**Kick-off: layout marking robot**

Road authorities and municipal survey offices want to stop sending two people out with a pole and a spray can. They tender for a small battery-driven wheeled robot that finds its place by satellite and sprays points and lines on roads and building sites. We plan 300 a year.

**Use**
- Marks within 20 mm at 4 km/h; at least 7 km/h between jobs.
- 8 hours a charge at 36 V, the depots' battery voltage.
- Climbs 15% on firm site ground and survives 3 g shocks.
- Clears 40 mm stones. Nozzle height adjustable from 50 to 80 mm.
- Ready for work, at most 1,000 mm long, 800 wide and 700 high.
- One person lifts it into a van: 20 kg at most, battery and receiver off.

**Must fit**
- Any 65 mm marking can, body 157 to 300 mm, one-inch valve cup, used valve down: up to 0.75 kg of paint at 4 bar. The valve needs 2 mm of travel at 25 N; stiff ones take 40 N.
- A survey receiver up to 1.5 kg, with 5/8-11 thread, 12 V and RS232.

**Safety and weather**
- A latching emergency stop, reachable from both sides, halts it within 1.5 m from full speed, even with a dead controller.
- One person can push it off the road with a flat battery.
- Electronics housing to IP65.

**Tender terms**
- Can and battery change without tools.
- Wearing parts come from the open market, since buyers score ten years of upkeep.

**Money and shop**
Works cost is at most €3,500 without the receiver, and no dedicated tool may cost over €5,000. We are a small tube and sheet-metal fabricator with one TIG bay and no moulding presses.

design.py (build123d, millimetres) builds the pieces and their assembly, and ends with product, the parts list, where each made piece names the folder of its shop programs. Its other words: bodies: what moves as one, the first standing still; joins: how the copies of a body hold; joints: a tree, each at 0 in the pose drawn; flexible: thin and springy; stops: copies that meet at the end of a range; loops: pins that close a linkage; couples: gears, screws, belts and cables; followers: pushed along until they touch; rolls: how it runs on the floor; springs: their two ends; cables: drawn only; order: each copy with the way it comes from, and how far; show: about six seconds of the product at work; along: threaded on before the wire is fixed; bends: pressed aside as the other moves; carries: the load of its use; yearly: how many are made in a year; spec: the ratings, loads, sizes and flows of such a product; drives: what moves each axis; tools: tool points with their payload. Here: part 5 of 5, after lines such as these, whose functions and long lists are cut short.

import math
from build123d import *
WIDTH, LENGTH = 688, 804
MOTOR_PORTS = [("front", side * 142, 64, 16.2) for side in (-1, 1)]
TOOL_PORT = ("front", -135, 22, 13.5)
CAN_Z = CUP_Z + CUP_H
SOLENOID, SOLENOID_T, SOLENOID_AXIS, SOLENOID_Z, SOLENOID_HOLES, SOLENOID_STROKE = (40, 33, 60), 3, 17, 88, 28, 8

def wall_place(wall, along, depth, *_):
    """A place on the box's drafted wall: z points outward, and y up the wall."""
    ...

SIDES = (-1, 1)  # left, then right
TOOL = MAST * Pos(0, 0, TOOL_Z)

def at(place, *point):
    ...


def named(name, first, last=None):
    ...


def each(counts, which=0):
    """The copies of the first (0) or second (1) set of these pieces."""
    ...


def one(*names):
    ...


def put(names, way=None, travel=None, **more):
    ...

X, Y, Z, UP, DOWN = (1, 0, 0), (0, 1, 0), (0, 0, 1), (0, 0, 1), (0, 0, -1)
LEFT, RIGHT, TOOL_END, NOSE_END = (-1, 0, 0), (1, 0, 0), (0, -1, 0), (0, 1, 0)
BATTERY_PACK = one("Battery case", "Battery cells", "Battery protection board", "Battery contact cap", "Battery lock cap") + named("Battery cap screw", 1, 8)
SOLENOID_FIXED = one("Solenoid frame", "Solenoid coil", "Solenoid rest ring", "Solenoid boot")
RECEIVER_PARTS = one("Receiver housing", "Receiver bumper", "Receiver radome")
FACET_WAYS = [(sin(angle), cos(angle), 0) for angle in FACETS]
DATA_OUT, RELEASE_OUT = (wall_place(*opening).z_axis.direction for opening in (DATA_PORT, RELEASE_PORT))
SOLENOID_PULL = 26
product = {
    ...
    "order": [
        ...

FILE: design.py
        put(["@box"], path=[[0, 0, 100], [0, 70, 0], [0, 0, 200]]), put(named("Box washer", 1, 4), DOWN, 20), put(named("Box bolt", 1, 4), DOWN, 30),
        {"group": "lid", "steps": [
            put(one("Lid")), put(one("Lid gasket"), DOWN, 20),
            put(one("Stop button body", "Stop button head", "Stop button seal"), UP, 30), put(one("Stop button nut"), DOWN, 50), put(one("Stop button contacts"), DOWN, 50),
            put(one("Beacon base", "Beacon lamp", "Beacon dome", "Beacon seal"), UP, 30), put(one("Beacon nut"), DOWN, 50),
            put(one("Radio antenna", "Radio antenna seal"), UP, 30), put(one("Radio antenna nut"), DOWN, 50)]},
        put(["@lid"], UP, 80), put(named("Lid screw", 1, 4), UP, 60),
        {"group": "holder", "steps": [
            put(one("Can holder")), put(one("Lock lug"), RIGHT, 20), put(named("Holder screw", 1, 4), TOOL_END, 80), put(named("Holder nut", 1, 4), NOSE_END, 12), put(one("Ring seat"), DOWN, 50),
            *(put(named("Seat screw", k + 1), (side, 0, 0), 20) for k, side in enumerate(SIDES)),
            put(one("Spray lever"), DOWN, 30), put(one("Lever pin"), RIGHT, 50), put(one("Lever pin clip"), DOWN, 12)]},
        {"group": "actuator", "steps": [
            put(SOLENOID_FIXED + one("Solenoid plunger")), *(put(one(name), DOWN, 40) for name in ("Clevis", "Overtravel spring", "Spring guide")), put(one("Stem clip"), NOSE_END, 20),
            put(one("Link pin"), RIGHT, 40), put(one("Link pin clip"), DOWN, 12), put(one("Solenoid cover"), NOSE_END, 60), put(one("Cord grip"), LEFT, 20),
            put(named("Solenoid washer", 1, 2), NOSE_END, 15), put(named("Solenoid screw", 1, 2), NOSE_END, 20)]},
        {"group": "tool", "steps": [
            put(one("Tool channel")), put(one("Shut stop nut"), TOOL_END, 12),
            *(put(each({"Cover nut": 2}, k), [-v for v in way], 12) for k, way in enumerate(FACET_WAYS[::2])),
            *(put(named("Tilt stop nut", k + 1), (side, 0, 0), 12) for k, side in enumerate(SIDES)),
            {"group": "strap", "steps": [put(one("Can stop strap")), put(one("Can stop nut"), NOSE_END, 12)]},
            put(one("Can spring"), TOOL_END, 70), put(one("Can stop"), UP, 150), put(["@strap"], NOSE_END, 30),
            put(one("Can stop washer"), TOOL_END, 25), put(one("Can stop knob"), TOOL_END, 25),
            put(one("Lock bracket"), TOOL_END, 30), put(named("Bracket screw", 1, 2), TOOL_END, 40), put(named("Bracket nut", 1, 2), NOSE_END, 20), put(one("Lock nut"), LEFT, 20),
            {"group": "loaded holder", "steps": [put(["@holder"]), put(one("Spray can", "Nozzle"), UP, 200)]},
            put(["@loaded holder"], DOWN, 230),
            *(put(named(name, k + 1), (side, 0, 0), 30) for name in ("Pivot bush", "Pivot washer", "Pivot screw", "Tilt stop washer", "Tilt stop screw") for k, side in enumerate(SIDES)),
            put(one("Lock body", "Lock knob"), RIGHT, 30), put(one("Shut stop screw"), NOSE_END, 20), put(one("Shut stop lock nut"), NOSE_END, 15),
            put(["@actuator"], NOSE_END, 60), *(put(each({"Cover screw": 2}, k), way, 15) for k, way in enumerate(FACET_WAYS[::2]))]},
        put(["@tool"], TOOL_END, 160), put(named("Height washer", 1, 4), TOOL_END, 20), put(named("Height screw", 1, 4), TOOL_END, 30),
        put(RECEIVER_PARTS, UP, 40), put(one("Receiver plug"), DOWN, 15),
        *(put(each({"Motor plug": 1, "Motor plug ring": 1}, k), wall_place(*opening).z_axis.direction, 30) for k, opening in enumerate(MOTOR_PORTS)),
        put(one("Tool plug", "Tool plug ring", "Tool plug cable nut"), wall_place(*TOOL_PORT).z_axis.direction, 30), put(one("Data plug"), DATA_OUT, 30), put(named("Jack screw", 1, 2), DATA_OUT, 20),
        put(named("Cable tie", 1, 2), in_place="tied"), put(one("Dust cap"), TOOL_END, 30),
        {"group": "battery", "steps": [put(BATTERY_PACK + one("Battery key", "Battery bolt")), put(one("Battery rail"), RIGHT, 380), put(one("Contact block", "Main fuse"), RIGHT, 30)]},
        put(["@battery"], UP, 120), put(named("Deck screw", 1, 5), DOWN, 40),
    ],
    "show": [
        {"move": {"roll": 250}, "seconds": 1},
        {"move": {"solenoid": SOLENOID_STROKE}, "seconds": 0.2}, {"move": {"roll": 650}, "seconds": 1.2, "steady": True}, {"move": {"solenoid": 0}, "seconds": 0.2},
        {"move": {"roll": 850}, "seconds": 0.6, "steady": True},
        {"move": {"solenoid": SOLENOID_STROKE}, "seconds": 0.2}, {"move": {"roll": 1250}, "seconds": 1.2, "steady": True}, {"move": {"solenoid": 0}, "seconds": 0.2},
        {"move": {"caster swivel": 180}, "seconds": 0.6}, {"move": {"roll": 1000}, "seconds": 0.8},
    ],
    "spec": {"size": [WIDTH, LENGTH, None], "grams": 23000, "volts": 36, "watts": 78, "run_hours": 8,
             "work": [{"drive": "solenoid", "by": "motor", "out": "valve", "travel": 2, "newtons": 25, "rated": SOLENOID_PULL}],
             "flows": [{"of": "paint", "bar": 4, "in": list(at(TOOL, 0, 0, CAN_Z)), "out": list(at(TOOL, 0, 0, 2)), "open": {"solenoid": SOLENOID_STROKE}, "shut": {"solenoid": 0}, "bore": 0.5}]},
}
